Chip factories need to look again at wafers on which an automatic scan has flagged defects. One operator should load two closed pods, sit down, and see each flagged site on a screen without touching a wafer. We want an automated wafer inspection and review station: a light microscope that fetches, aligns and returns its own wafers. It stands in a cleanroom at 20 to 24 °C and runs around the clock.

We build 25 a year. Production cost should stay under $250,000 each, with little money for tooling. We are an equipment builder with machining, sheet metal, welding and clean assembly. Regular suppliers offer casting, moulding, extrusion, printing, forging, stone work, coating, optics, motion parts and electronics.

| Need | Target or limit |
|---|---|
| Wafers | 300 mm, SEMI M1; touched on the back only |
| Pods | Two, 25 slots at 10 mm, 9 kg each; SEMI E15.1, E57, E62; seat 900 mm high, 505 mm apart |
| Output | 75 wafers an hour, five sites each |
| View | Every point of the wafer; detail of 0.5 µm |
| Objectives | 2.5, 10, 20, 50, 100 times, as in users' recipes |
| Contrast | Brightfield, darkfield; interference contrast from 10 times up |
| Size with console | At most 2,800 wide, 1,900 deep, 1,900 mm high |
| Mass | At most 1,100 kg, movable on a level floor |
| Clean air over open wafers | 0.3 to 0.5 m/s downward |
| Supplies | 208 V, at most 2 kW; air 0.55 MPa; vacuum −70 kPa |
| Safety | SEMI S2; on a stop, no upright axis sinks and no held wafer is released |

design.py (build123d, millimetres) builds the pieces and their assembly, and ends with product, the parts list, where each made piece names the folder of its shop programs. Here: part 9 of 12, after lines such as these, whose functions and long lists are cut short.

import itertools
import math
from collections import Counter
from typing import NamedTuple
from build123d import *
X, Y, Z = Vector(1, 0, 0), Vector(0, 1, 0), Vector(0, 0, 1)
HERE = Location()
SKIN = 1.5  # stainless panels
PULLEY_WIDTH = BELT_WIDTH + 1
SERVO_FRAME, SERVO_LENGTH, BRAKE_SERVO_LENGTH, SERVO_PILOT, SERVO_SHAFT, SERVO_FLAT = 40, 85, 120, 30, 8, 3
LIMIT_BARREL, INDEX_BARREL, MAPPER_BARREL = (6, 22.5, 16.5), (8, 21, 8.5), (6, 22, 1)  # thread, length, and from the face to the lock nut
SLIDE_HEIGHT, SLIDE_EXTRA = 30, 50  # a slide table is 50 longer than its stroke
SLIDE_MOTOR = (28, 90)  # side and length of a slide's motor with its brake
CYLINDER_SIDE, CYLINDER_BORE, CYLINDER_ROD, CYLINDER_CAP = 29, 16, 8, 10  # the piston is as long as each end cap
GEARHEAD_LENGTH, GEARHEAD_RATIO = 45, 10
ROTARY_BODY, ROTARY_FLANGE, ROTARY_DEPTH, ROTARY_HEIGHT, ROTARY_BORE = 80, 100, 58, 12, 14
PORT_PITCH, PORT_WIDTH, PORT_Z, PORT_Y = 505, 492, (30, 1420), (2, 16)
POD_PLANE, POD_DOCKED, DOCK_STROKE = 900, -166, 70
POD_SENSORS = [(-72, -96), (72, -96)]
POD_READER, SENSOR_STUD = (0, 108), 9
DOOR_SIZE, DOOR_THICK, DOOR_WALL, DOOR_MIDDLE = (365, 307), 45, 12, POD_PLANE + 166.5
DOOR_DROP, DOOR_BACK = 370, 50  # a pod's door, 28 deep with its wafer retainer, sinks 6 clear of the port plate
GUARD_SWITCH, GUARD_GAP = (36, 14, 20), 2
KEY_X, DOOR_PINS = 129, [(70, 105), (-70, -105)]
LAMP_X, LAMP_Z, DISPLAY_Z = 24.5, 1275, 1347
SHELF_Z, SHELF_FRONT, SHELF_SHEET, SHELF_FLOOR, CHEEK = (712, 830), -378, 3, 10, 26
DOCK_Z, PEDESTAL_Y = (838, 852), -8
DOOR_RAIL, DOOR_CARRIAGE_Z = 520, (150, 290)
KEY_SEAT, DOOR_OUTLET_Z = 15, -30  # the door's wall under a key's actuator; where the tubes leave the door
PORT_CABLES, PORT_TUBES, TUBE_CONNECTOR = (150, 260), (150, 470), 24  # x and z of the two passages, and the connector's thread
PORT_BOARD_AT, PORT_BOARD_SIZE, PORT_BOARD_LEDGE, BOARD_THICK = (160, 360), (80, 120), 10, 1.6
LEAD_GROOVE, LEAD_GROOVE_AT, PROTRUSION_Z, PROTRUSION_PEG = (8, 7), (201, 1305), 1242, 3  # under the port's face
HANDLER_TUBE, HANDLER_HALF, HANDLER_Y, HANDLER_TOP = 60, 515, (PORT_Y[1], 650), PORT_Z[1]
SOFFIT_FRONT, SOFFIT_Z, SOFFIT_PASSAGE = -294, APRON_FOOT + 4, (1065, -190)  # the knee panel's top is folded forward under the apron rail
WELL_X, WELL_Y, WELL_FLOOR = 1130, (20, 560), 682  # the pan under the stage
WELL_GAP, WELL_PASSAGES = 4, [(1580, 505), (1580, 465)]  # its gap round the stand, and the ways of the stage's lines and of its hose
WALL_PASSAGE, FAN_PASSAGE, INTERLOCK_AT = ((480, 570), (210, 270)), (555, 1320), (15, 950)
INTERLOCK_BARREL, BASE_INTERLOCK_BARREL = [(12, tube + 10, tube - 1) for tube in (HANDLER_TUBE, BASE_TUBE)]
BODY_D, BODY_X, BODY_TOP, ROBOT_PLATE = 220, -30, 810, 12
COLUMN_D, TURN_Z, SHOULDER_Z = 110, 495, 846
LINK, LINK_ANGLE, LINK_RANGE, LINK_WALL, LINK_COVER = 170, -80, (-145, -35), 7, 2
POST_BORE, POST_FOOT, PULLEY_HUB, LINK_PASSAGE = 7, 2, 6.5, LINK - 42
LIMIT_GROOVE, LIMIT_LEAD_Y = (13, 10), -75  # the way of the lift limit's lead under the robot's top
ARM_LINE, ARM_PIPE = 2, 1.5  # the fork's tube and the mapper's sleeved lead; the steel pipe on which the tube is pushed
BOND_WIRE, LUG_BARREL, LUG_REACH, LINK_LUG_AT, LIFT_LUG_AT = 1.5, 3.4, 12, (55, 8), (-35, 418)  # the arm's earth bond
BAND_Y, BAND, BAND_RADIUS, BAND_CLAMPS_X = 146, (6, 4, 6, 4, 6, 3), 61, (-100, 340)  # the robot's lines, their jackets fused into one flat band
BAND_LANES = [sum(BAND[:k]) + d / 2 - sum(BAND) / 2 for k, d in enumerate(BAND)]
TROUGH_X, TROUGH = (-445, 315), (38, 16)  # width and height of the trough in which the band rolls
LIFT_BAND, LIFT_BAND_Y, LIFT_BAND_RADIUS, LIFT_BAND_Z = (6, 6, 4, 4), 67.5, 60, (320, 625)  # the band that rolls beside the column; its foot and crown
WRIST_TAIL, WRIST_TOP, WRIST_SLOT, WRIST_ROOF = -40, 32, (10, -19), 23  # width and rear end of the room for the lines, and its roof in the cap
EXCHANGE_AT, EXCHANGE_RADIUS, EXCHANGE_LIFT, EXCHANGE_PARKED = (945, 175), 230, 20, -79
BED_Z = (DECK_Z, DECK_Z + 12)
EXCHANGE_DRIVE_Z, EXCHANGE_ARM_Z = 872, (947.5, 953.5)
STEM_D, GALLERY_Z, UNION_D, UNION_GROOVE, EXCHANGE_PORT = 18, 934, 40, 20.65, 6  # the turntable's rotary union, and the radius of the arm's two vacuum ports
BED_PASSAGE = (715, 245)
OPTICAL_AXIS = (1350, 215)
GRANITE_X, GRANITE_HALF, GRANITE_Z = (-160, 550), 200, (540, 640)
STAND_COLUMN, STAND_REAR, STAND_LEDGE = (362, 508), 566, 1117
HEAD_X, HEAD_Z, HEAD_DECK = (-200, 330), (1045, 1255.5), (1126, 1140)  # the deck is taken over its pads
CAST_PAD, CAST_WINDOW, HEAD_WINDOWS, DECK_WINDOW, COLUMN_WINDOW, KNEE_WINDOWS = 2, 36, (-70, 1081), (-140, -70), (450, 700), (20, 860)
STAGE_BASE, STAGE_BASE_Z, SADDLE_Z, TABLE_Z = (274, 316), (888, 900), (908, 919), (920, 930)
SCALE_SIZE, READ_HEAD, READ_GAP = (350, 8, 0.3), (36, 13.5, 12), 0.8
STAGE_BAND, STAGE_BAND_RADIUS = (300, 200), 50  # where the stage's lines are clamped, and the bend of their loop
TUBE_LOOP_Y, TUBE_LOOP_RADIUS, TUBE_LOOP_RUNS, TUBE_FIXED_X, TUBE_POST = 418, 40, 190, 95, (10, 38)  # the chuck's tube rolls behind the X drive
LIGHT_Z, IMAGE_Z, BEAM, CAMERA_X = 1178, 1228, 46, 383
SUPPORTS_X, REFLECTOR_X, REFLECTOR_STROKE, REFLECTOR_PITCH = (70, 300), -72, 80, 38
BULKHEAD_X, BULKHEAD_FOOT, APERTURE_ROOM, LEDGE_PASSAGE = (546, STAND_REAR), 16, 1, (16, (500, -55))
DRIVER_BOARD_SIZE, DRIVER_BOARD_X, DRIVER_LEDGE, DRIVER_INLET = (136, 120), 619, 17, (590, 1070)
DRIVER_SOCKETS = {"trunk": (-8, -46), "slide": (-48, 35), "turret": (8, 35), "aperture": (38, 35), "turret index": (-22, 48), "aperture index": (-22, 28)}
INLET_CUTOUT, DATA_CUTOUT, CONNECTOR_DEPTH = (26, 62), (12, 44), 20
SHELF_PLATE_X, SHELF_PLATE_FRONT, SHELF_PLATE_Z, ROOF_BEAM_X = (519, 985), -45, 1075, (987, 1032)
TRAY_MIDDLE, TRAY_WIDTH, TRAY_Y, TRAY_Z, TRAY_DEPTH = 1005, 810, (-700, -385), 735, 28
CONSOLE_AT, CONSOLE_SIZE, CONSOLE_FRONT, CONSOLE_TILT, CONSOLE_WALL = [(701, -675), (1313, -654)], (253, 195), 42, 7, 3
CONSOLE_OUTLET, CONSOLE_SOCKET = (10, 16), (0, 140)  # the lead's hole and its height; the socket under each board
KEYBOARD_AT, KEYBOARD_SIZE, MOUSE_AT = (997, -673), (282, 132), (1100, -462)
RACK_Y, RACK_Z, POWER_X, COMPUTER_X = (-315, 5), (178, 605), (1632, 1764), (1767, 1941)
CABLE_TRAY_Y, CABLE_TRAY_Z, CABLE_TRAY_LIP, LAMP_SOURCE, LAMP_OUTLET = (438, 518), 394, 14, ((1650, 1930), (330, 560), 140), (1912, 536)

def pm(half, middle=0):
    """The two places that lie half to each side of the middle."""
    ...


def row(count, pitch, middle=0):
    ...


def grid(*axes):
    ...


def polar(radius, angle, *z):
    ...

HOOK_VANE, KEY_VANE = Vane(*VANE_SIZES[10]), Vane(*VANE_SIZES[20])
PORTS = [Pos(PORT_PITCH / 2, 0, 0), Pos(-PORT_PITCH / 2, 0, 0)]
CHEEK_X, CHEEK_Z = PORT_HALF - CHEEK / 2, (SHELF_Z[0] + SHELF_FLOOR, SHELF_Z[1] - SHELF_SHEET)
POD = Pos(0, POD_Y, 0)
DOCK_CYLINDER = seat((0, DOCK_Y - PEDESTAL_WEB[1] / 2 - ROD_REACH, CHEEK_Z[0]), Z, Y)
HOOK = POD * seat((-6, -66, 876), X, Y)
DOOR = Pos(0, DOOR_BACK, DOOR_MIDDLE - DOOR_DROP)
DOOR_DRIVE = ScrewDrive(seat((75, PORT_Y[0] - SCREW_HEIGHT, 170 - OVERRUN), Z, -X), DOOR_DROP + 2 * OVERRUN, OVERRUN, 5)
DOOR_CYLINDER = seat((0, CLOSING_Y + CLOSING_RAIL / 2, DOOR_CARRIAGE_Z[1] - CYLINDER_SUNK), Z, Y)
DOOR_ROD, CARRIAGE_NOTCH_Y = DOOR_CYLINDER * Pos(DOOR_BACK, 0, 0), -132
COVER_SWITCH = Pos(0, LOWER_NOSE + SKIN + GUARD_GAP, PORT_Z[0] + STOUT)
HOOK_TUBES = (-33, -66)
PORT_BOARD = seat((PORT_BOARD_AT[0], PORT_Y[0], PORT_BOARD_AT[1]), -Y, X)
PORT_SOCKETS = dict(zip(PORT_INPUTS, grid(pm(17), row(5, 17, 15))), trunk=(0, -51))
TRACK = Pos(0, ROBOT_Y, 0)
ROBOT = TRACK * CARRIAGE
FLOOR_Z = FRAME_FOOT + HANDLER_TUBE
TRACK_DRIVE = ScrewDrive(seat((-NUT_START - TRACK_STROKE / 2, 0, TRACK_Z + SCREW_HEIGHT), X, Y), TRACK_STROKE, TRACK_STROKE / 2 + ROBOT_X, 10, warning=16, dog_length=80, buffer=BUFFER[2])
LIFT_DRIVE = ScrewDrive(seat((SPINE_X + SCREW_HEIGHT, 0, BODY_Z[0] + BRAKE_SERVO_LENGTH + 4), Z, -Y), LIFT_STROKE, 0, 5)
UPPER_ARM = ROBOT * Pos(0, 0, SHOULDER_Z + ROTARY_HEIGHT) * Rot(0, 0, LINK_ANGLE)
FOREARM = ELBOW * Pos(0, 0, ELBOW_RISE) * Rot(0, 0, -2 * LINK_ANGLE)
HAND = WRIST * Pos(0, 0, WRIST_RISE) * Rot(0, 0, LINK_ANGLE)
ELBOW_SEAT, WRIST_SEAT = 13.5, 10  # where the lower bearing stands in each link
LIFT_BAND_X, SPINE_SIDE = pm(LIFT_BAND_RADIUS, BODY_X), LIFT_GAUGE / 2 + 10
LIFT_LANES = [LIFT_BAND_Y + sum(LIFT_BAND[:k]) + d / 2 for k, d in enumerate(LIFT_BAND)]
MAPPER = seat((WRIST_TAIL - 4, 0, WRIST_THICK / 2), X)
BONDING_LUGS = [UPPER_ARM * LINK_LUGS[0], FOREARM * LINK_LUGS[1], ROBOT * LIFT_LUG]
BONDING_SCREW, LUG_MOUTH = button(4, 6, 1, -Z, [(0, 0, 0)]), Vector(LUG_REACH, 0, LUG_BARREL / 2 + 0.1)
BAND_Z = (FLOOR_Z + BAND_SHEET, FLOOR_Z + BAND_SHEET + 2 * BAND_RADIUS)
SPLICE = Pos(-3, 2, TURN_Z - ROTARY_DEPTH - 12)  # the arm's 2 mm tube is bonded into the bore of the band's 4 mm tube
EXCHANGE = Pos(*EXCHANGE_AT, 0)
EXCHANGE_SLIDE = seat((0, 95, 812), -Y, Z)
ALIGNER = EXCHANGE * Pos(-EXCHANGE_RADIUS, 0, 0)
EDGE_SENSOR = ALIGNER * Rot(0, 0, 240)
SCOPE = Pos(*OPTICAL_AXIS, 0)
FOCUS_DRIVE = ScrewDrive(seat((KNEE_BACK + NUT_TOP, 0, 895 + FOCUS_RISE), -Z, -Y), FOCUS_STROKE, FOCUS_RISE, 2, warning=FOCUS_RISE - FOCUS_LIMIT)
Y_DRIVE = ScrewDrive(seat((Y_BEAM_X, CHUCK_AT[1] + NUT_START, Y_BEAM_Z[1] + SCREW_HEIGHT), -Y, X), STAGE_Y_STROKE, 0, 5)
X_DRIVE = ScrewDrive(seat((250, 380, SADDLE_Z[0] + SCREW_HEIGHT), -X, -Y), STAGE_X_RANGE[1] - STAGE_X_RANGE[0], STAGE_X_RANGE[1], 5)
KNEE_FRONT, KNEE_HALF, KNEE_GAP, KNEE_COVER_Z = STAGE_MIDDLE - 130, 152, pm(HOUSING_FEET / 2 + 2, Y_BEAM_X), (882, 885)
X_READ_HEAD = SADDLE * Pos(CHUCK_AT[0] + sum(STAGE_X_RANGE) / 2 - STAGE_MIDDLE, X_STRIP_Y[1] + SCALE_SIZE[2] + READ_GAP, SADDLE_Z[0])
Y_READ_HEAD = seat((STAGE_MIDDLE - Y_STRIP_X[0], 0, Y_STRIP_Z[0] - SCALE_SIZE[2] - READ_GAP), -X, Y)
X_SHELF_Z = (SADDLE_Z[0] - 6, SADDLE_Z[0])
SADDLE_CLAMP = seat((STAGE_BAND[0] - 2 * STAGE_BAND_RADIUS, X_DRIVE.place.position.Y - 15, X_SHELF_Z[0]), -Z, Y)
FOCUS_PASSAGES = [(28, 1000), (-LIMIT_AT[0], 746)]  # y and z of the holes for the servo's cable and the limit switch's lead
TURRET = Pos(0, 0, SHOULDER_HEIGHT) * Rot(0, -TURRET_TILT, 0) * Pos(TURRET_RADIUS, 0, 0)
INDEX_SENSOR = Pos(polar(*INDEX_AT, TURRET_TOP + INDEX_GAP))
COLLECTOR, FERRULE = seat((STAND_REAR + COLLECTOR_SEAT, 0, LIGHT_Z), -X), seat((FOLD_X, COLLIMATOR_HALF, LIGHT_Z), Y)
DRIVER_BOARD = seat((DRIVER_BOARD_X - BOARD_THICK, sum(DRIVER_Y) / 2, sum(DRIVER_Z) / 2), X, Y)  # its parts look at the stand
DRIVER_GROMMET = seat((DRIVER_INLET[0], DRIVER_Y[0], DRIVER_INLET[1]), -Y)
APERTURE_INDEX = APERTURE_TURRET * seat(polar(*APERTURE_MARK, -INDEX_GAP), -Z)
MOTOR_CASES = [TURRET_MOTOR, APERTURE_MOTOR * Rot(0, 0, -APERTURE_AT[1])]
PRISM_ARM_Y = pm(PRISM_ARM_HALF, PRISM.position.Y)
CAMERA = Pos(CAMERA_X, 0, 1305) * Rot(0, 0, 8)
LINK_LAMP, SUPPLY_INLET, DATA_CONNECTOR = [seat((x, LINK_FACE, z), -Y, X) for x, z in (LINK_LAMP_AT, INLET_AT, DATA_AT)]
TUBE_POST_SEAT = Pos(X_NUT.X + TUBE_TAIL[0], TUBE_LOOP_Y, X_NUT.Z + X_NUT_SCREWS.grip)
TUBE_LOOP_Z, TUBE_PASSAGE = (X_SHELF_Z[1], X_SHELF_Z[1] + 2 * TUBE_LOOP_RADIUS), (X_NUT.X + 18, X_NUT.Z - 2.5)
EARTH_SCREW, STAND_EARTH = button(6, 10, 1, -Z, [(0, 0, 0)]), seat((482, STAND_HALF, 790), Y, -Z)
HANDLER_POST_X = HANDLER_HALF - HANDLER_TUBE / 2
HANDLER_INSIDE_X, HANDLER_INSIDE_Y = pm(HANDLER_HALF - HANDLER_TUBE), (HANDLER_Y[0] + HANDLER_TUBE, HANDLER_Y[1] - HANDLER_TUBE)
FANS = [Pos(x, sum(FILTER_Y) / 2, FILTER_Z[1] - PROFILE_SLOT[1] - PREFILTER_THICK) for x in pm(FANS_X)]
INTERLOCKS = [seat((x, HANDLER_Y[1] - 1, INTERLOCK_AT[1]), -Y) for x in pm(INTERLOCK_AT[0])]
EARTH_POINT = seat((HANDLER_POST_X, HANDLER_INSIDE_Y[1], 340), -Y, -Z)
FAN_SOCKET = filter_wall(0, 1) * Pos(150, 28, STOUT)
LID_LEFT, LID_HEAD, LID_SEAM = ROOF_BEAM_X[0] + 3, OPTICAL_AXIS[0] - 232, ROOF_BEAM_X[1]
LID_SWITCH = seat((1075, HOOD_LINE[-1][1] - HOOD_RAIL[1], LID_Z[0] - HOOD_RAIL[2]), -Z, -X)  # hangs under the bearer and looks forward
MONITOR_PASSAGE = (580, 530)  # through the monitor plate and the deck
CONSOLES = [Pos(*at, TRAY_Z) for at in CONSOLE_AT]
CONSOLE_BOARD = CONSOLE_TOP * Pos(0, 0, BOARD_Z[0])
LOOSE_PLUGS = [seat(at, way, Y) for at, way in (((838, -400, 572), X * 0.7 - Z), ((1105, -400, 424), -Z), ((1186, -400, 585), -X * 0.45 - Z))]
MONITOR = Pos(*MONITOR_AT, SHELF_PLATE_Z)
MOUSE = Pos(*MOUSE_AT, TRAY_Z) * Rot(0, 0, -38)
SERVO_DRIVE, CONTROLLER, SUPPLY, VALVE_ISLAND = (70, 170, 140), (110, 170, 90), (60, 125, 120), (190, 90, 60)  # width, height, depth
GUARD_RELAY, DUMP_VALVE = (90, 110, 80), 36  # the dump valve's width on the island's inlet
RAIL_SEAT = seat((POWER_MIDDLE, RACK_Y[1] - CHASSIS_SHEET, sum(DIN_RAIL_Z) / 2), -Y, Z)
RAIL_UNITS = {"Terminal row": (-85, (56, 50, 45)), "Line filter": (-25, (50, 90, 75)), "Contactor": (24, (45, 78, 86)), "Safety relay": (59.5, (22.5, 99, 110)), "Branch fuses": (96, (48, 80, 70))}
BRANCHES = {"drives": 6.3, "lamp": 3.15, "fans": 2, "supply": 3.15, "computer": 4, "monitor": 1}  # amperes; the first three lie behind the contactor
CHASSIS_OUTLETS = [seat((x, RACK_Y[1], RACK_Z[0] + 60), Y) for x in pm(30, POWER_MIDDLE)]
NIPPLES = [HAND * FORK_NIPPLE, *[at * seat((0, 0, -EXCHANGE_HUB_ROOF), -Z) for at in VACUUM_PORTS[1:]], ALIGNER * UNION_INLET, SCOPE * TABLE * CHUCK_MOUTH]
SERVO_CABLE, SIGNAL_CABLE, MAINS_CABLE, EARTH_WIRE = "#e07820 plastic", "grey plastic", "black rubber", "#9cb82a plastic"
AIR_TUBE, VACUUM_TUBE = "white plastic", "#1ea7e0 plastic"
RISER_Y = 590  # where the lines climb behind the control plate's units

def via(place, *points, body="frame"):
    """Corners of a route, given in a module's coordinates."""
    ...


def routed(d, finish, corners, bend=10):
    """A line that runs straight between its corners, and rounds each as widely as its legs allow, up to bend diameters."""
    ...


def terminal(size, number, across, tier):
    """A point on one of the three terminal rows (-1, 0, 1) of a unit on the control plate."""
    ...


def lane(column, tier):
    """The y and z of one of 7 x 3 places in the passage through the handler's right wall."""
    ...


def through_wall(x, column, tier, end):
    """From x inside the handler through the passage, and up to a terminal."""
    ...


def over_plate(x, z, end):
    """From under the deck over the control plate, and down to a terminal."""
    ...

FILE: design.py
def port_lines(n):
    """Sensors and lamps end on the port's board, tubes on its connector; a trunk, a bundle and the servo's cable lead on."""
    port, dock, lift, door = PORTS[n - 1], f"dock {n}", f"door lift {n}", f"door close {n}"
    (hole_x, hole_z), (tube_x, tube_z), (side, high) = PORT_CABLES, PORT_TUBES, LEAD_GROOVE_AT
    outlets = [(tube_x + u, tube_z + v) for u, v in (polar(8, 60 * k + 15) for k in range(6))]

    def to_socket(name, y, z, shift=0):
        x, face, level = (PORT_BOARD * Pos(*PORT_SOCKETS[name], BOARD_THICK + 2)).position
        return via(port, (x + shift, y, z), (x + shift, y, level), (x + shift, face, level))

    def to_connector(k, y, z):
        x, level = outlets[k]
        return via(port, (x, y, z), (x, y, level), (x, PORT_Y[1] - 20, level))

    def off_dock(k, x, y):
        """Under the dock plate, down the pedestal's groove, and on in a loop for the dock's stroke."""
        slot, gap, z = PEDESTAL_Y + row(6, 3.1)[k], DOCK_Z[0] - 4, 780 + 6 * k
        round_pedestal = [(min(x, -16), PEDESTAL_Y - 32 - 2 * k, gap), (26 + 4 * k, PEDESTAL_Y - 32 - 2 * k, gap)] if x < 0 else []
        way = [(x, y, gap), *round_pedestal, (26 + 4 * k, slot, gap), (7, slot, gap), (7, slot, z), (60, slot, z), (60, -110, z)]
        return via(port * POD, *way, body=dock) + via(port * POD, (150, -110, z)), z

    def off_carriage(k):
        """From the cylinder's tail down through the carriage's notch into a hanging loop, which rolls up as the door rises."""
        (x, off), y, z = polar(3, 120 * k - 30), row(3, 8, -84)[k], DOOR_CYLINDER.position.Z + 10 + 6 * k
        tail, hole, under = DOOR_CYLINDER.position.Y - DOOR_BACK - 3 * CYLINDER_CAP, CARRIAGE_NOTCH_Y + off, DOOR_CARRIAGE_Z[1] - 36
        return via(port, (x, tail, z), (x, hole, z), (x, hole, under), (60, y, under), (60, y, 190), body=lift) + via(port, (135, y, 190), (135, y, 400)), y

    def to_base(k, x, z, column, tier, end):
        y, turn, low = 125 + 13 * (3 * n + k - 3), 500 - 13 * (3 * n + k - 3), FLOOR_Z + 8
        return via(port, (x, PORT_Y[1] + 4, z), (x, y, z), (x - 10, y, low)) + via(HERE, (turn, y, low), (turn, 400, low)) + through_wall(turn, column, tier, end)

    lines = []
    for k, (name, at) in {2: ("left seat", POD_SENSORS[0]), 3: ("right seat", POD_SENSORS[1]), 4: ("presence", POD_READER)}.items():
        way, z = off_dock(k, *at)
        lines.append(routed(3, SIGNAL_CABLE, via(port * POD, (*at, DOCK_Z[1] - SENSOR_STUD), body=dock) + way + to_socket(name, -50 + 4 * k, z)))
    for k, y in enumerate(pm(1.6, HOOK_TUBES[1])):
        way, z = off_dock(k, HOOK_TUBES[0], y)
        hook = via(port * POD, *[(x, y, HOOK.position.Z) for x in (HOOK.position.X - HOOK_VANE.depth, HOOK_TUBES[0])], (HOOK_TUBES[0], y, DOCK_Z[1]), body=dock)
        lines.append(routed(3, AIR_TUBE, hook + way + to_connector(k, -20, z)))
    way, z = off_dock(5, HOOK_TUBES[0] - 2.5, HOOK_TUBES[1])
    hook = [(x, HOOK_TUBES[1], HOOK.position.Z + HOOK_VANE.body / 2) for x in (HOOK.position.X - HOOK_VANE.depth, HOOK_TUBES[0] - 2.5)]
    lines.append(routed(3, SIGNAL_CABLE, via(port * POD, *hook, body=dock) + way + to_socket("hook", -30, z)))
    face, level, flank = DOCK_CYLINDER.position.Y, CHEEK_Z[0] + CYLINDER_SIDE / 2, CYLINDER_SIDE / 2
    for k, y in enumerate((face - CYLINDER_CAP / 2, face - DOCK_STROKE - 2.5 * CYLINDER_CAP)):
        lines.append(routed(4, AIR_TUBE, via(port, (flank, y, level + 5 * k), (outlets[k + 2][0], y, level + 5 * k)) + to_connector(k + 2, -24 - 6 * k, level + 5 * k)))
        way, y = off_carriage(k)
        lines.append(routed(4, AIR_TUBE, way + to_connector(k + 4, y, 430)))
    lines.append(routed(3, SIGNAL_CABLE, via(port, (flank, face - 45, level + 11), (190, face - 45, level + 11)) + to_socket("dock slide", -40, level + 11)))
    way, y = off_carriage(2)
    lines.append(routed(3, SIGNAL_CABLE, way + to_socket("door slide", -48, 410)))
    x, y, z = DOOR_DRIVE.leads.position
    lines.append(routed(3, SIGNAL_CABLE, via(port, (x, y, z), (x, y, z + 20), (122, y, z + 20)) + to_socket("door limit", -56, 450)))
    front, rear = PORT_Y[0] + 2, PORT_Y[0] + 5
    starts = [(rear, -2, [(5 - LAMP_X, LAMP_Z), (-2, LAMP_Z)]), (rear, 2, [(LAMP_X - 5, LAMP_Z), (2, LAMP_Z)]), (front, -2, [(0, DISPLAY_Z - 5)]), (front, 2, [(0, PROTRUSION_Z)])]
    for k, (y, off, start) in enumerate(starts):
        groove = [*start, (start[-1][0], high - off), (side - off, high - off), (side - off, SHELF_Z[1] - 28)]
        peg, socket = via(port, (0, PORT_Y[1] - PROTRUSION_PEG, PROTRUSION_Z)) * (k == 3), to_socket("protrusion", -46, 720) if k == 3 else to_socket("lamps", -52, 720, 4 * k - 4)
        lines.append(routed(3, SIGNAL_CABLE, peg + via(port, *[(x, y, z) for x, z in groove], (side - off, -20, groove[-1][1] - 8)) + socket, 3))
    inside, behind, at_key = DOOR_THICK - 12, DOOR_THICK + 24, KEY_X - KEY_VANE.body / 2 + 0.5
    for k, (finish, ends) in enumerate(((AIR_TUBE, grid(pm(at_key), -5)), (AIR_TUBE, grid(pm(at_key), 5)), (VACUUM_TUBE, DOOR_PINS))):
        x, tee = 4.2 * (k - 1), (4.2 * (k - 1), inside, -14 + 10 * k)
        for u, v in ends:
            tail = [(u * 0.8, inside, tee[2])] if k < 2 else [(u, inside, tee[2]), (u, inside + 3, v)]
            lines.append(routed(4, finish, via(port * DOOR, tee, *tail, (u, inside if k < 2 else 17, v), body=door)))
        arm = via(port * DOOR, tee, (x, inside, DOOR_OUTLET_Z), (x, behind, DOOR_OUTLET_Z), (x, behind, 205 - DOOR.position.Z), body=door)
        lines.append(routed(4, finish, arm + via(port, (100 - x, DOOR_BACK + behind, 205), (100 - x, 60, tube_z + x), (tube_x - 8, 60, tube_z + x), (tube_x - 8, PORT_Y[1] + 8, tube_z + x))))
    over_key, outlet = KEY_VANE.body / 2 + 2, DOOR_OUTLET_Z + 5
    lines += [routed(3, SIGNAL_CABLE, via(port * DOOR, (x, inside + 6, over_key), (0, inside + 6, over_key), body=door)) for x in pm(KEY_X - 4)]
    keys = via(port * DOOR, (0, inside + 6, over_key), (0, inside + 6, outlet), (0, behind + 5, outlet), (0, behind + 5, 200 - DOOR.position.Z), body=door)
    keys += via(port, (112, DOOR_BACK + behind + 5, 200), (112, 60, 420), (hole_x, 40, 420), (hole_x, 40, hole_z + 7), (hole_x, -26, hole_z + 7))
    lines.append(routed(3, SIGNAL_CABLE, keys + to_socket("keys", -26, hole_z + 40)))
    cover = via(port * COVER_SWITCH, (GUARD_SWITCH[0] / 2, 9, 6), (100, 9, 6)) + via(port, (hole_x, -45, PORT_Z[0] + 8), (hole_x, -45, hole_z - 7))
    lines.append(routed(4, SIGNAL_CABLE, cover + to_base(0.5, hole_x, hole_z - 7, 1 + n, 2, terminal(GUARD_RELAY, 1, 10 * n - 38, -1))))
    bundle = via(port, (tube_x + 4, PORT_Y[1] + 8, tube_z)) + to_base(2, tube_x + 4, tube_z, 2 - n, 2, terminal(VALVE_ISLAND, 1, 60 - 30 * n, 1))[1:]
    x, face, z = (PORT_BOARD * Pos(*PORT_SOCKETS["trunk"], BOARD_THICK + 2)).position
    trunk = via(port, (x, face, z), (x, -35, z), (hole_x + 5, -35, hole_z)) + to_base(0, hole_x + 5, hole_z, 6 - n, 1, terminal(CONTROLLER, 1, 12 * n - 48, -1))
    x, y, _ = DOOR_DRIVE.place.position
    servo = via(port, (x + SERVO_FRAME / 2, y, 80), (hole_x - 5, y, 80), (hole_x - 5, y, hole_z)) + to_base(1, hole_x - 5, hole_z, 4 - n, 1, terminal(SERVO_DRIVE, 1, 12 * n - 30, -1))
    return lines + [routed(10, AIR_TUBE, bundle), routed(7, SIGNAL_CABLE, trunk), routed(6, SERVO_CABLE, servo)]

def robot_lines():
    """Six lines roll as a fused flat band in the trough behind the track, and four as a second band beside the column; two go on through the arm, beside its earth wire.
    Where they pass under a link they are bonded into its groove and don't move, and there the vacuum runs in a bent steel pipe."""
    def outlet(k, y):
        u, v = polar(5.5, 60 * k + 180)
        return BODY_X + u, y, BAND_Z[1] + v

    def band(k, end, inside=75):
        y, up, bend, bed = BAND_Y + BAND_LANES[k], BAND[k] / 2, BAND_CLAMPS_X[0] - 33 - BAND_RADIUS, BAND_Z[0] + SKIN
        loop = via(ROBOT, outlet(k, inside), outlet(k, y), *grid((BAND_CLAMPS_X[0] + 32, bend), y, BAND_Z[1] + up), (bend, y, bed + up), body="track")
        return loop + via(TRACK, (TROUGH_X[1] + 8, y, bed + up), *grid((TROUGH_X[1] + 16, BAND_CLAMPS_X[1] + 60), y, BAND_Z[0] + up)) + through_wall(450, k, 0, end)

    def lift_band(lane, at, k, end):
        """From under the column out to the holder, over the rolling arch, down the guide, and on as line k of the track's band."""
        (fixed, moving), y, (foot, crown) = LIFT_BAND_X, LIFT_LANES[lane], LIFT_BAND_Z
        rising = via(ROBOT, (*at, foot), (moving, y, foot), body="robot lift")
        return rising + via(ROBOT, (moving, y, crown), (fixed, y, crown), (fixed, y, outlet(k, y)[2]), body="track") + band(k, end, y)

    def rolling(d, finish, corners):
        return routed(d, finish, corners, LIFT_BAND_RADIUS / d)

    links = [(UPPER_ARM, ELBOW_SEAT, -1, "reach"), (FOREARM, WRIST_SEAT, 1, "elbow")]
    beside, behind = ARM_LINE / 2 + 0.05, -0.6  # tube and lead lie side by side; the earth wire lies outside their bends

    def over_belt(k, y, *xs, up=0):
        link, belt, side, body = links[k]
        return via(link, *grid(xs, side * y, belt + PULLEY_WIDTH + 4.5 + up), body=body)

    def under_link(k, y, out=0):
        """Down the foot of the post at a link's tip, along the groove, up through the bush and back along the link."""
        (link, _, side, body), leg = links[k], 6 * ARM_LINE + out
        way = (LINK + out, leg), (LINK + out, -out), (LINK - leg, -out), (LINK_PASSAGE + leg, -out), (LINK_PASSAGE - out, -out)
        return via(link, *[(x, side * y, z) for x, z in way], body=body) + over_belt(k, y, LINK_PASSAGE - out, LINK_PASSAGE - 22, up=-out)

    def off_lug(k, run):
        return via(BONDING_LUGS[k], LUG_MOUTH, LUG_MOUTH + X * run, body=("reach", "elbow", "robot lift")[k])

    def lug_to_post(k):
        return off_lug(k, 14) + over_belt(k, LINK_LUG_AT[1], LINK_LUG_AT[0] + LUG_REACH + 14, up=BOND_WIRE) + over_belt(k, 0, 45, behind - BOND_WIRE, up=BOND_WIRE)

    def down_shoulder(x, y):
        return via(UPPER_ARM, (x, -y, -ROTARY_HEIGHT - ROTARY_DEPTH - 30), body="robot turn")

    x, y, z = LIFT_DRIVE.leads.position
    limit = via(ROBOT, (x, y, z), (x, y, z + 9), (x, LIMIT_LEAD_Y, z + 9), (x, LIMIT_LEAD_Y, 272), (BODY_X, -40, 272), (BODY_X, 50, 272), body="track") + band(5, terminal(CONTROLLER, 1, 36, -1))
    pipes, splice = [under_link(k, -beside) for k in (0, 1)], via(ROBOT * SPLICE, (0, 0, 0), body="robot lift")
    joints = [via(NIPPLES[0], (0, 0, 3), body="wrist") + pipes[1][:1], pipes[1][-1:] + over_belt(1, -beside, behind) + pipes[0][:1]]
    joints.append(pipes[0][-1:] + over_belt(0, -beside, behind) + down_shoulder(behind, -beside) + splice)
    lines = [routed(ARM_PIPE, "stainless steel", way) for way in pipes] + [routed(ARM_LINE, VACUUM_TUBE, way) for way in joints]
    lines.append(rolling(4, VACUUM_TUBE, splice + lift_band(3, (-3, 2), 1, terminal(VALVE_ISLAND, 1, -60, -1))))
    (x, _, z), crown, joint = (MAPPER * Pos(0, 0, MAPPER_BARREL[1])).position, WRIST_ROOF - 2.5, via(ROBOT, (-3, -2, SPLICE.position.Z), body="robot lift")
    mapper = via(HAND, (x, 0, z), (x + 7, 0, z), (x + 7, 0, crown), (-beside, 0, crown), body="wrist")
    mapper += [corner for k in (1, 0) for corner in under_link(k, beside) + over_belt(k, beside, behind)] + down_shoulder(behind, beside) + joint
    lines += [routed(ARM_LINE, SIGNAL_CABLE, mapper), rolling(4, SIGNAL_CABLE, joint + lift_band(2, (-3, -2), 3, terminal(CONTROLLER, 1, -12, -1)))]
    rear, drives = SHOULDER_Z - ROTARY_DEPTH, [terminal(SERVO_DRIVE, 2, across, -1) for across in (-18, -6, 6)]
    reach = via(ROBOT, (28, 0, rear), (28, 0, rear - 40), (2.5, 0, rear - 120), body="robot turn") + lift_band(1, (2.5, 0), 0, drives[0])
    turn = via(ROBOT, (14, 24, TURN_Z - ROTARY_DEPTH), body="robot lift") + lift_band(0, (14, 24), 2, drives[1])
    lift = via(ROBOT, (LIFT_DRIVE.place.position.X, SERVO_FRAME / 2, 290), (LIFT_DRIVE.place.position.X, 45, 290), (BODY_X - 10, 45, 305), body="track") + band(4, drives[2])
    lines += [rolling(6, SERVO_CABLE, way) for way in (reach, turn, lift)]
    column = via(ROBOT, (1, -5, TURN_Z + 40), (1, -5, LIFT_LUG_AT[1]), body="robot lift")
    shoulder = lug_to_post(0) + down_shoulder(behind - BOND_WIRE, 0) + column + off_lug(2, 18)[::-1]
    elbow = lug_to_post(1) + under_link(0, 0, BOND_WIRE) + off_lug(0, 24)[::-1]
    lines += [routed(BOND_WIRE, EARTH_WIRE, way, 14) for way in (shoulder, elbow)]
    (motor, _, level), (x, y, z), low = TRACK_DRIVE.place.position, TRACK_DRIVE.leads.position, BAND_Z[0] + 3
    track = via(TRACK, (motor - 65, SERVO_FRAME / 2, level), (motor - 65, 45, level), (motor - 125, 80, low), (motor - 125, 225, low), (400, 225, low))
    sensor = via(TRACK, (x, y, z), (400, y, z), (400, 90, z + 20))
    lines += [routed(6, SERVO_CABLE, track + through_wall(460, 6, 0, terminal(SERVO_DRIVE, 1, 6, -1))), routed(3, SIGNAL_CABLE, sensor + through_wall(460, 1, 1, terminal(CONTROLLER, 1, 0, -1)))]
    return lines + [rolling(3, SIGNAL_CABLE, limit)]


def transfer_lines():
    (hole_x, hole_y), (x, y), lines = BED_PASSAGE, EXCHANGE_AT, []
    servo = via(ALIGNER, *grid(0, (SERVO_FRAME / 2, 45), 838 - GEARHEAD_LENGTH), (-20, 90, 785)) + over_plate(695, 785, terminal(SERVO_DRIVE, 1, 18, 1))
    actuator = via(EXCHANGE, (-26, 0, EXCHANGE_DRIVE_Z - ROTARY_DEPTH), (-26, 0, 720), body="exchange lift") + via(EXCHANGE, (-150, 60, 720), (-170, 120, 785))
    lines += [routed(6, SERVO_CABLE, servo), routed(6, SERVO_CABLE, actuator + over_plate(760, 785, terminal(SERVO_DRIVE, 2, 18, 1)))]
    union = via(ALIGNER, (0, UNION_D / 2 + 6, GALLERY_Z)) + via(HERE, (hole_x, hole_y + 3, GALLERY_Z), (hole_x, hole_y + 3, 795))
    lines.append(routed(4, VACUUM_TUBE, union + over_plate(735, 795, terminal(VALVE_ISLAND, 1, 45, 0))))
    for k, z in enumerate((927, 993)):
        post = via(EDGE_SENSOR, (188, 4, z), (205, 4, z), (215, 11, z), (240 + 6 * k, 11, z), (240 + 6 * k, 11, BED_Z[1] + 2))
        bed = via(HERE, (775 + 4 * k, 120, BED_Z[1] + 2), (775 + 4 * k, hole_y - 2, BED_Z[1] + 8), *[(hole_x + 3 - 6 * k, hole_y - 2, level) for level in (BED_Z[1] + 16, 805)])
        lines.append(routed(3, SIGNAL_CABLE, post + bed + over_plate(900 - 8 * k, 788, terminal(CONTROLLER, 1, -28 - 8 * k, 1)), 4))
    for k, nipple in enumerate(NIPPLES[1:3]):
        hub = via(nipple, (0, 0, 6), (0, 0, 20), body="exchange turn") + via(EXCHANGE, (0, 5 * k - 2.5, 895), (0, 5 * k - 2.5, 700), body="exchange lift")
        lines.append(routed(4, VACUUM_TUBE, hub + via(HERE, (860 + 6 * k, 300, 700), (850 + 6 * k, 310, 780)) + over_plate(845 + 6 * k, 780, terminal(VALVE_ISLAND, 1, 53 + 8 * k, 0))))
    tail, middle = -(EXCHANGE_LIFT + SLIDE_EXTRA) / 2 - SLIDE_MOTOR[1], SLIDE_MOTOR[0] / 2
    lift = via(EXCHANGE * EXCHANGE_SLIDE, (tail, 0, middle), (tail - 30, 0, middle)) + via(HERE, (x, 320, 660), (x, 320, 792))
    return lines + [routed(5, SIGNAL_CABLE, lift + over_plate(x, 792, terminal(CONTROLLER, 1, 32, 1)))]


def at_unit(name, side, along=0, out=18):
    """A terminal on the left (1) or right (-1) shoulder of a unit on the power unit's rail, and a corner in front of it."""
    middle, (_, height, depth) = RAIL_UNITS[name]
    return via(RAIL_SEAT, *[(middle + along, side * (height / 2 - 7), z) for z in (depth - 16, 110 + out)])


def off_chassis(k, angle, radius=5, out=40):
    u, v = polar(radius, angle)
    return via(HERE, *[CHASSIS_OUTLETS[k].position + Vector(u, y, v) for y in (-70, out)])


def branch(name):
    """From a branch's fuses out of the power unit."""
    k = list(BRANCHES).index(name)
    return at_unit("Branch fuses", -1, row(len(BRANCHES), 7)[k], 24 + 7 * k) + off_chassis(1, 60 * k, 6)


def tray_lane(k):
    """The y and z of a place on the cable tray."""
    return 450 + 11 * (k % 6), 400 + 14 * (k // 6)


def along_tray(k, x):
    """From behind the power unit onto the tray at x, and along it to the control plate."""
    y, z = tray_lane(k)
    return via(HERE, (x, 280, z), (x, y, z), (1100, y, z))


def earth_way(k):
    """From an earth terminal of its own along the tray: 0 for the microscope's stand, 1 for the handler."""
    return at_unit("Terminal row", 1, -10 - 7 * k, 20 + 6 * k) + off_chassis(0, 165 + 50 * k, 6.5) + along_tray(14 + k, 1584 - 12 * k)


def enclosure_lines():
    """The fans by way of their socket, the interlocks of the rear panels and the front lid, and the frame's earth."""
    (wall, y, z), (down, level), lines = FAN_SOCKET.position, FAN_PASSAGE, []
    for k, fan in enumerate(FANS):
        way = via(fan, (0, 0, -107), (0, 0, -130), (0, 146 + 8 * k, -130)) + via(HERE, (440, y + 8 * k - 4, fan.position.Z - 130), (460, y + 8 * k - 4, z), (wall, y + 8 * k - 4, z))
        lines.append(routed(6, MAINS_CABLE, way))
    inside = HANDLER_HALF - 5
    feed = via(HERE, (wall + 12, y, z), (560, y, z), (560, down, 1420), (560, down, level), (470, down, level), (inside, down, 1150), (inside, down, 420), (470, down, 330))
    lines.append(routed(6, MAINS_CABLE, feed + via(HERE, *grid((470, 1000), *lane(6, 2))) + (branch("fans") + along_tray(16, 1512))[::-1]))
    for k, switch in enumerate(INTERLOCKS):
        (x, _, z), run, low = switch.position, HANDLER_INSIDE_Y[1] - 3 - 5 * k, BAND_Z[0] + 2
        way = via(switch, (0, 0, INTERLOCK_BARREL[1]), (0, 0, 90 + 5 * k)) + via(HERE, (-26, run - 20, z - 50), (-26, run, z - 140), (-26, run, low), (390, run, low))
        lines.append(routed(4, SIGNAL_CABLE, way + through_wall(440, 5 - k, 2, terminal(GUARD_RELAY, 1, 10 * k - 8, -1))))
    (x, y), z, end = MONITOR_PASSAGE, LID_SWITCH.position.Z - 14, terminal(GUARD_RELAY, 1, -24, 1)
    lid = via(LID_SWITCH, (GUARD_SWITCH[0] / 2, 9, 14), (45, 9, 14)) + via(HERE, (LID_LEFT + 10, LID_SWITCH.position.Y + 9, z), (LID_LEFT + 10, y + 6, z), (x, y + 6, z), (x, y + 6, 800))
    lines.append(routed(4, SIGNAL_CABLE, lid + via(HERE, (x + 40, RISER_Y - 10, 780), (end.X, RISER_Y - 10, 780), (end.X, RISER_Y - 10, end.Z), end)))
    earth = via(EARTH_POINT, (21, 0, 3.2), (50, 0, 3.2)) + via(HERE, *grid((HANDLER_POST_X, 1000), *lane(6, 1))) + earth_way(1)[::-1]
    return lines + [routed(5, EARTH_WIRE, earth)]


def to_plate(k, end):
    """From behind the granite along the back of the base, in lane k, and to a terminal on the control plate."""
    y, z = tray_lane(k)
    return via(HERE, (1240, y, z), (1100, y, z), (1040, RISER_Y + 24, z + 11 * (k % 6)), (end.X, RISER_Y + 24, z + 11 * (k % 6)), (end.X, RISER_Y + 24, end.Z), end)


def across_base(k, end, x):
    """From behind the power unit into lane k at x, and to a terminal on the control plate."""
    return via(HERE, (x, 280, tray_lane(k)[1]), (x, *tray_lane(k))) + to_plate(k, end)


def from_scope(k, x, y, z, end):
    """From a point behind the stand down past the granite's back edge."""
    back = to_plate(k, end)
    return via(SCOPE, (x, y, z)) + via(HERE, *[(OPTICAL_AXIS[0] + x, back[0][0].Y, level) for level in (GRANITE_Z[1], back[0][0].Z)]) + back


def from_stage(k, x, y, end):
    """From a point behind the knee in a slack sweep through the well's floor; the hose, line 5, has a grommet to itself."""
    back = to_plate(k, end)
    u, v, _ = Vector(WELL_PASSAGES[1]) if k == 5 else Vector(WELL_PASSAGES[0]) + Vector(polar(5.5, (0, 70, -130, -70, 155)[k]))
    return via(SCOPE, (x, y, 770)) + via(HERE, *grid(u, v, pm(65, WELL_FLOOR)[::-1]), *grid(u, back[0][0].Y, (GRANITE_Z[0] - 30, back[0][0].Z))) + back


def stage_lines():
    """The saddle's lines roll as a flat loop on the knee's cover; the leads at the knee's front run back through it in a hose."""
    def band(k, number, end):
        off, z = BAND_LANES[k], KNEE_COVER_Z[1] + BAND[k] / 2
        fixed, moving, tip = STAGE_BAND[0] - off, STAGE_BAND[0] - 2 * STAGE_BAND_RADIUS + off, STAGE_BAND[1] - 20 - STAGE_BAND_RADIUS + off
        loop = via(SCOPE * SADDLE_CLAMP, *grid((14, -27), off, BAND[k] / 2), body="stage y") + via(SCOPE, (moving, tip, z + 1), (fixed, tip, z), (fixed, 275, z), body="focus")
        return loop + from_stage(number, fixed, 275, end)

    def round_shelf(k, x, z):
        """Behind the drive's shelf, falling on the way, and under it into lane k of the clamp."""
        behind, under = TUBE_LOOP_Y + 8 + k / 3, min(z, X_SHELF_Z[0] - 9)
        return via(SCOPE, (x, behind, z), (SADDLE_CLAMP.position.X + BAND_LANES[k], behind, under), body="stage y")

    def drive(number, across, tier=-1):
        return terminal(SERVO_DRIVE, number, across, tier)

    (x, y, z), level = X_DRIVE.place.position, SADDLE_Z[0] + 2
    servo = via(SCOPE, (x + 65, y, z - SERVO_FRAME / 2), (x + 65, y, 891), body="stage y") + round_shelf(0, x + 65, 891) + band(0, 0, drive(3, -18))
    head = via(SCOPE * X_READ_HEAD, (READ_HEAD[0] / 2, 9, 2), (45, 9, 2), body="stage y")
    head += via(SCOPE, (X_READ_HEAD.position.X + 45, TUBE_LOOP_Y - 12, level), (X_READ_HEAD.position.X + 45, TUBE_LOOP_Y, level + 6), body="stage y")
    head += round_shelf(3, X_READ_HEAD.position.X + 45, level) + band(3, 1, drive(3, -18, 0))
    x, y, z = X_DRIVE.leads.position
    limit = via(SCOPE, (x, y, z), (x - 12, y, z), body="stage y") + round_shelf(5, x - 12, level) + band(5, 2, terminal(CONTROLLER, 1, -36, 0))
    (x, z), (low, high), y = TUBE_PASSAGE, TUBE_LOOP_Z, TUBE_LOOP_Y
    post, lying, turn = TUBE_POST_SEAT.position.X, TUBE_POST_SEAT.position.Z + 2.2, TUBE_FIXED_X - 50
    bend = (post + TUBE_FIXED_X + TUBE_LOOP_RUNS) / 2 + TUBE_LOOP_RADIUS
    chuck = via(NIPPLES[4], (0, 0, 6), (0, 0, 95), body="stage x")
    chuck += via(SCOPE, (120, 330, 936), (x, 308, z), (x, 366, z), (x, 390, lying), (x, y, lying), (post - 38, y, lying), (post - 20, y, high), (bend, y, high), body="stage x")
    chuck += via(SCOPE, (bend, y, low), (turn, y, low), (turn, y + 8, low + 38), body="stage y") + round_shelf(1, turn + 50, low + 38) + band(1, 3, terminal(VALVE_ISLAND, 1, 80, 1))
    lines = [routed(6, SERVO_CABLE, servo), routed(4, SIGNAL_CABLE, head), routed(3, SIGNAL_CABLE, limit), routed(4, VACUUM_TUBE, chuck)]
    x, y, z = Y_DRIVE.place.position
    lines.append(routed(6, SERVO_CABLE, via(SCOPE, (x, y + 65, z - SERVO_FRAME / 2), body="focus") + from_stage(4, x, y + 65, drive(3, -6))))
    x, z = KNEE_WINDOWS
    mouth = via(SCOPE, (x + 8, -215, z + 4), (x + 5, -192, z), body="focus")
    hose = mouth[1:] + via(SCOPE, (x, -165, z), (x, -120, z), (-20, 20, z), (x, 120, z), (x, 240, z), body="focus") + from_stage(5, x, 240, drive(3, 12, 0))
    limit = via(SCOPE * Y_DRIVE.leads, (0, 0, 0), (0, 0, 28), body="focus")
    head = via(SCOPE * Y_READ_HEAD, (-READ_HEAD[0] / 2, 9, 3), (-225, 30, 3), body="focus")
    lines += [routed(12, "#8a97a8 plastic", hose), routed(3, SIGNAL_CABLE, limit + mouth), routed(4, SIGNAL_CABLE, head + mouth)]
    (x, z), (motor, switch), axis = COLUMN_WINDOW, FOCUS_PASSAGES, FOCUS_DRIVE.place.position.X
    servo = via(SCOPE, (axis - 6, SERVO_FRAME / 2, motor[1]), (axis + 6, *motor), (x + 5, *motor), (x + 5, motor[0], z)) + from_scope(6, x + 5, 235, z, drive(3, 6))
    end = FOCUS_DRIVE.leads.position
    limit = via(SCOPE, end, (end.X, *switch), (x - 5, *switch), (x - 5, switch[0], z)) + from_scope(7, x - 5, 246, z, terminal(CONTROLLER, 1, -28, 0))
    x, _, z = STAND_EARTH.position
    earth = via(SCOPE * STAND_EARTH, (21, 0, 3.2), (70, 0, 3.2)) + via(SCOPE, (x, 222, z - 70))
    earth += via(HERE, *grid(OPTICAL_AXIS[0] + x, tray_lane(14)[0], (GRANITE_Z[1], tray_lane(14)[1]))) + earth_way(0)[-2::-1]
    return lines + [routed(6, SERVO_CABLE, servo), routed(3, SIGNAL_CABLE, limit), routed(5, EARTH_WIRE, earth)]


def to_computer(x, z):
    return via(HERE, (x, RACK_Y[1] + 55, z), (x, RACK_Y[1], z))


def head_lines():
    """Both turrets and the reflector slide hang on the driver board, which the link box feeds; the camera hangs on the computer."""
    (window_y, window_z), (_, (hole_x, hole_y)), under_deck = HEAD_WINDOWS, LEDGE_PASSAGE, HEAD_DECK[0] - 8

    def socket(name):
        return via(SCOPE * DRIVER_BOARD, (*DRIVER_SOCKETS[name], DRIVER_INLET[0] - DRIVER_BOARD.position.X), (*DRIVER_SOCKETS[name], -2))

    def to_box(name, off, x):
        y = window_y + off
        return via(SCOPE, (x, y, under_deck), (260, y, under_deck), (290, y, window_z), (STAND_REAR, y, window_z)) + socket(name)

    def through_ledge(name, off):
        x, y, z = hole_x + off, hole_y - off, window_z + 9
        return via(SCOPE, (x, y, LIGHT_Z - 30), (x, y, z), (x + 30, window_y - off, z), (STAND_REAR, window_y - off, z)) + socket(name)

    def off_motor(k):
        return via(SCOPE * MOTOR_CASES[k], (0, -11, 48), (0, -40, 48))

    def off_sensor(place):
        return via(SCOPE * place, (0, 0, INDEX_BARREL[1]), (0, 0, 50))

    (x, y), beside_arm = DECK_WINDOW, PRISM_ARM_Y[0] - 13
    slide = via(SCOPE, (REFLECTOR_X - 22, y - 8, 1152), (x, y - 8, 1152), (x, y - 8, under_deck), *grid((x + 30, 30), beside_arm, under_deck)) + to_box("slide", -8, 70)
    turret = [(4, off_motor(0) + to_box("turret", 8, 130)), (3, off_sensor(TURRET * INDEX_SENSOR) + to_box("turret index", 0, 35))]
    aperture = [(4, off_motor(1) + through_ledge("aperture", -2.5)), (3, off_sensor(APERTURE_INDEX) + via(SCOPE, (hole_x + 2.5, hole_y - 2.5, LIGHT_Z + 40)) + through_ledge("aperture index", 2.5))]
    splice = via(SCOPE * DRIVER_GROMMET, (0, 0, 12))
    trunk = splice + via(SCOPE * DRIVER_GROMMET, (0, 0, -25)) + socket("trunk")
    link = [(3, via(SCOPE * at, (0, 0, -depth), (0, 0, -CONNECTOR_DEPTH - 9)) + splice) for at, depth in ((SUPPLY_INLET, CONNECTOR_DEPTH), (DATA_CONNECTOR, CONNECTOR_DEPTH), (LINK_LAMP, 10))]
    lines = [routed(d, SIGNAL_CABLE, way) for d, way in ((4, slide), *turret, *aperture, *link, (6, trunk))]
    guide = via(HERE, (*LAMP_OUTLET, RACK_Z[0] + LAMP_SOURCE[2] + 15), (*LAMP_OUTLET, 900)) + via(SCOPE * FERRULE, (0, 0, 240), (0, 0, 28))
    camera = via(SCOPE * CAMERA, (0, 36, 50), (0, 165, 50)) + via(SCOPE, (420, 175, 1100), (520, 225, 700), (575, 225, 500)) + via(HERE, (1925, 100, 500)) + to_computer(1870, 500)
    power = via(SCOPE * SUPPLY_INLET, (0, -21, 34), (0, -21, 60)) + via(HERE, (1932, -4, 900), (1924, 40, 680), (1915, 60, 600), (1915, 70, tray_lane(18)[1]))
    data = via(SCOPE * DATA_CONNECTOR, (0, 0, 38), (0, 0, 70)) + via(HERE, (1920, -10, 900), (1922, 52, 680), (1928, 60, 600), (1928, 70, tray_lane(8)[1]))
    power += across_base(18, terminal(GUARD_RELAY, 1, 14, -1), 1915)
    data += across_base(8, terminal(CONTROLLER, 1, -20, 0), 1928)
    return lines + [routed(d, MAINS_CABLE, way) for d, way in ((10, guide), (6, camera), (7, power), (8, data))]


def console_lines():
    """The consoles' leads hang in loops under the tray, beside the spare plugs of keyboard and mouse and the service lead."""
    def off_console(k):
        (u, v), z = CONSOLE_SOCKET, CONSOLE_OUTLET[1]
        x = CONSOLE_AT[k][0]
        return via(CONSOLES[k] * CONSOLE_BOARD, (u, v, -2)) + via(CONSOLES[k], (u, v + 4, z), (0, CONSOLE_SIZE[1] + 40, z)) + via(HERE, (x + 24 - 48 * k, -364, TRAY_Z + z), (x + 24 - 48 * k, -364, 670))

    def into_base(x, angle):
        """Over the apron's bar, and up through the soffit's grommet at that angle."""
        u, v, _ = Vector(SOFFIT_PASSAGE) + Vector(polar(5.5, angle))
        return via(HERE, (x, -340, 699), (x, -255, 699), (u, v, SOFFIT_Z - 35), (u, v, SOFFIT_Z + 35), (x, -120, 728))

    def to_controller(x, across):
        return into_base(x, 160 + 6 * across) + via(HERE, (x, 300, 728), (x, 330, 780)) + over_plate(x, 780, terminal(CONTROLLER, 1, across, 1))

    def to_cabinet(x, k):
        return into_base(x, 40 - 72 * k) + via(HERE, (x, -12 + 6 * k, 728), (1785 + 12 * k, -12 + 6 * k, 728), (1785 + 12 * k, 10, 660), (1785 + 12 * k, 10, 525), (1785 + 12 * k, 60, 490)) + to_computer(1785 + 12 * k, 440)

    buttons = off_console(0) + via(HERE, (1030, -410, 585), (1150, -430, 530), (1290, -380, 600), (1200, -350, 670)) + to_controller(1020, 16)
    joystick = off_console(1) + via(HERE, (1440, -400, 505), (1305, -405, 515), (1280, -430, 640), (1286, -375, 640), (1274, -405, 497), (1130, -410, 490), (1060, -380, 620)) + to_controller(1008, 4)
    lines = [routed(6, MAINS_CABLE, way, 16) for way in (buttons, joystick)]
    (x, y), top = KEYBOARD_AT, TRAY_Z + 2
    keyboard = via(HERE, (x - 110, y + KEYBOARD_SIZE[1], top + 4), (x - 110, -395, top), (x - 110, -364, top), (x - 110, -364, 660), (1106, -390, 640))
    mouse = via(MOUSE, (-79, 0, 6), (-100, 0, 6)) + via(HERE, (950, -395, top), (940, -364, top), (940, -364, 670), (1195, -390, 650))
    for k, (way, plug) in enumerate(zip((keyboard, mouse), LOOSE_PLUGS[1:])):
        lines += [routed(3.5, "#dcd9c4 plastic", corners) for corners in (way, way[-1:] + via(plug, (0, 0, -40), (0, 0, 0)), way[-1:] + to_cabinet(1110 + 60 * k, k))]
    lines.append(routed(5, "#b9a88c plastic", to_controller(998, -8)[::-1] + via(HERE, (850, -380, 670)) + via(LOOSE_PLUGS[0], (0, 0, -70), (0, 0, 12))))
    x, y = MONITOR_PASSAGE
    video = via(MONITOR, (-120, 85, 130), (-120, 130, 130), (-170, 300, 4)) + via(HERE, (x + 4, y - 40, SHELF_PLATE_Z + 20), (x + 4, y, SHELF_PLATE_Z + 20), (x + 4, y, 815), (600, 580, 765), (1800, 580, 765), (1800, 580, 420), (1780, 120, 420))
    return lines + [routed(6, MAINS_CABLE, video + to_computer(1812, 440))]
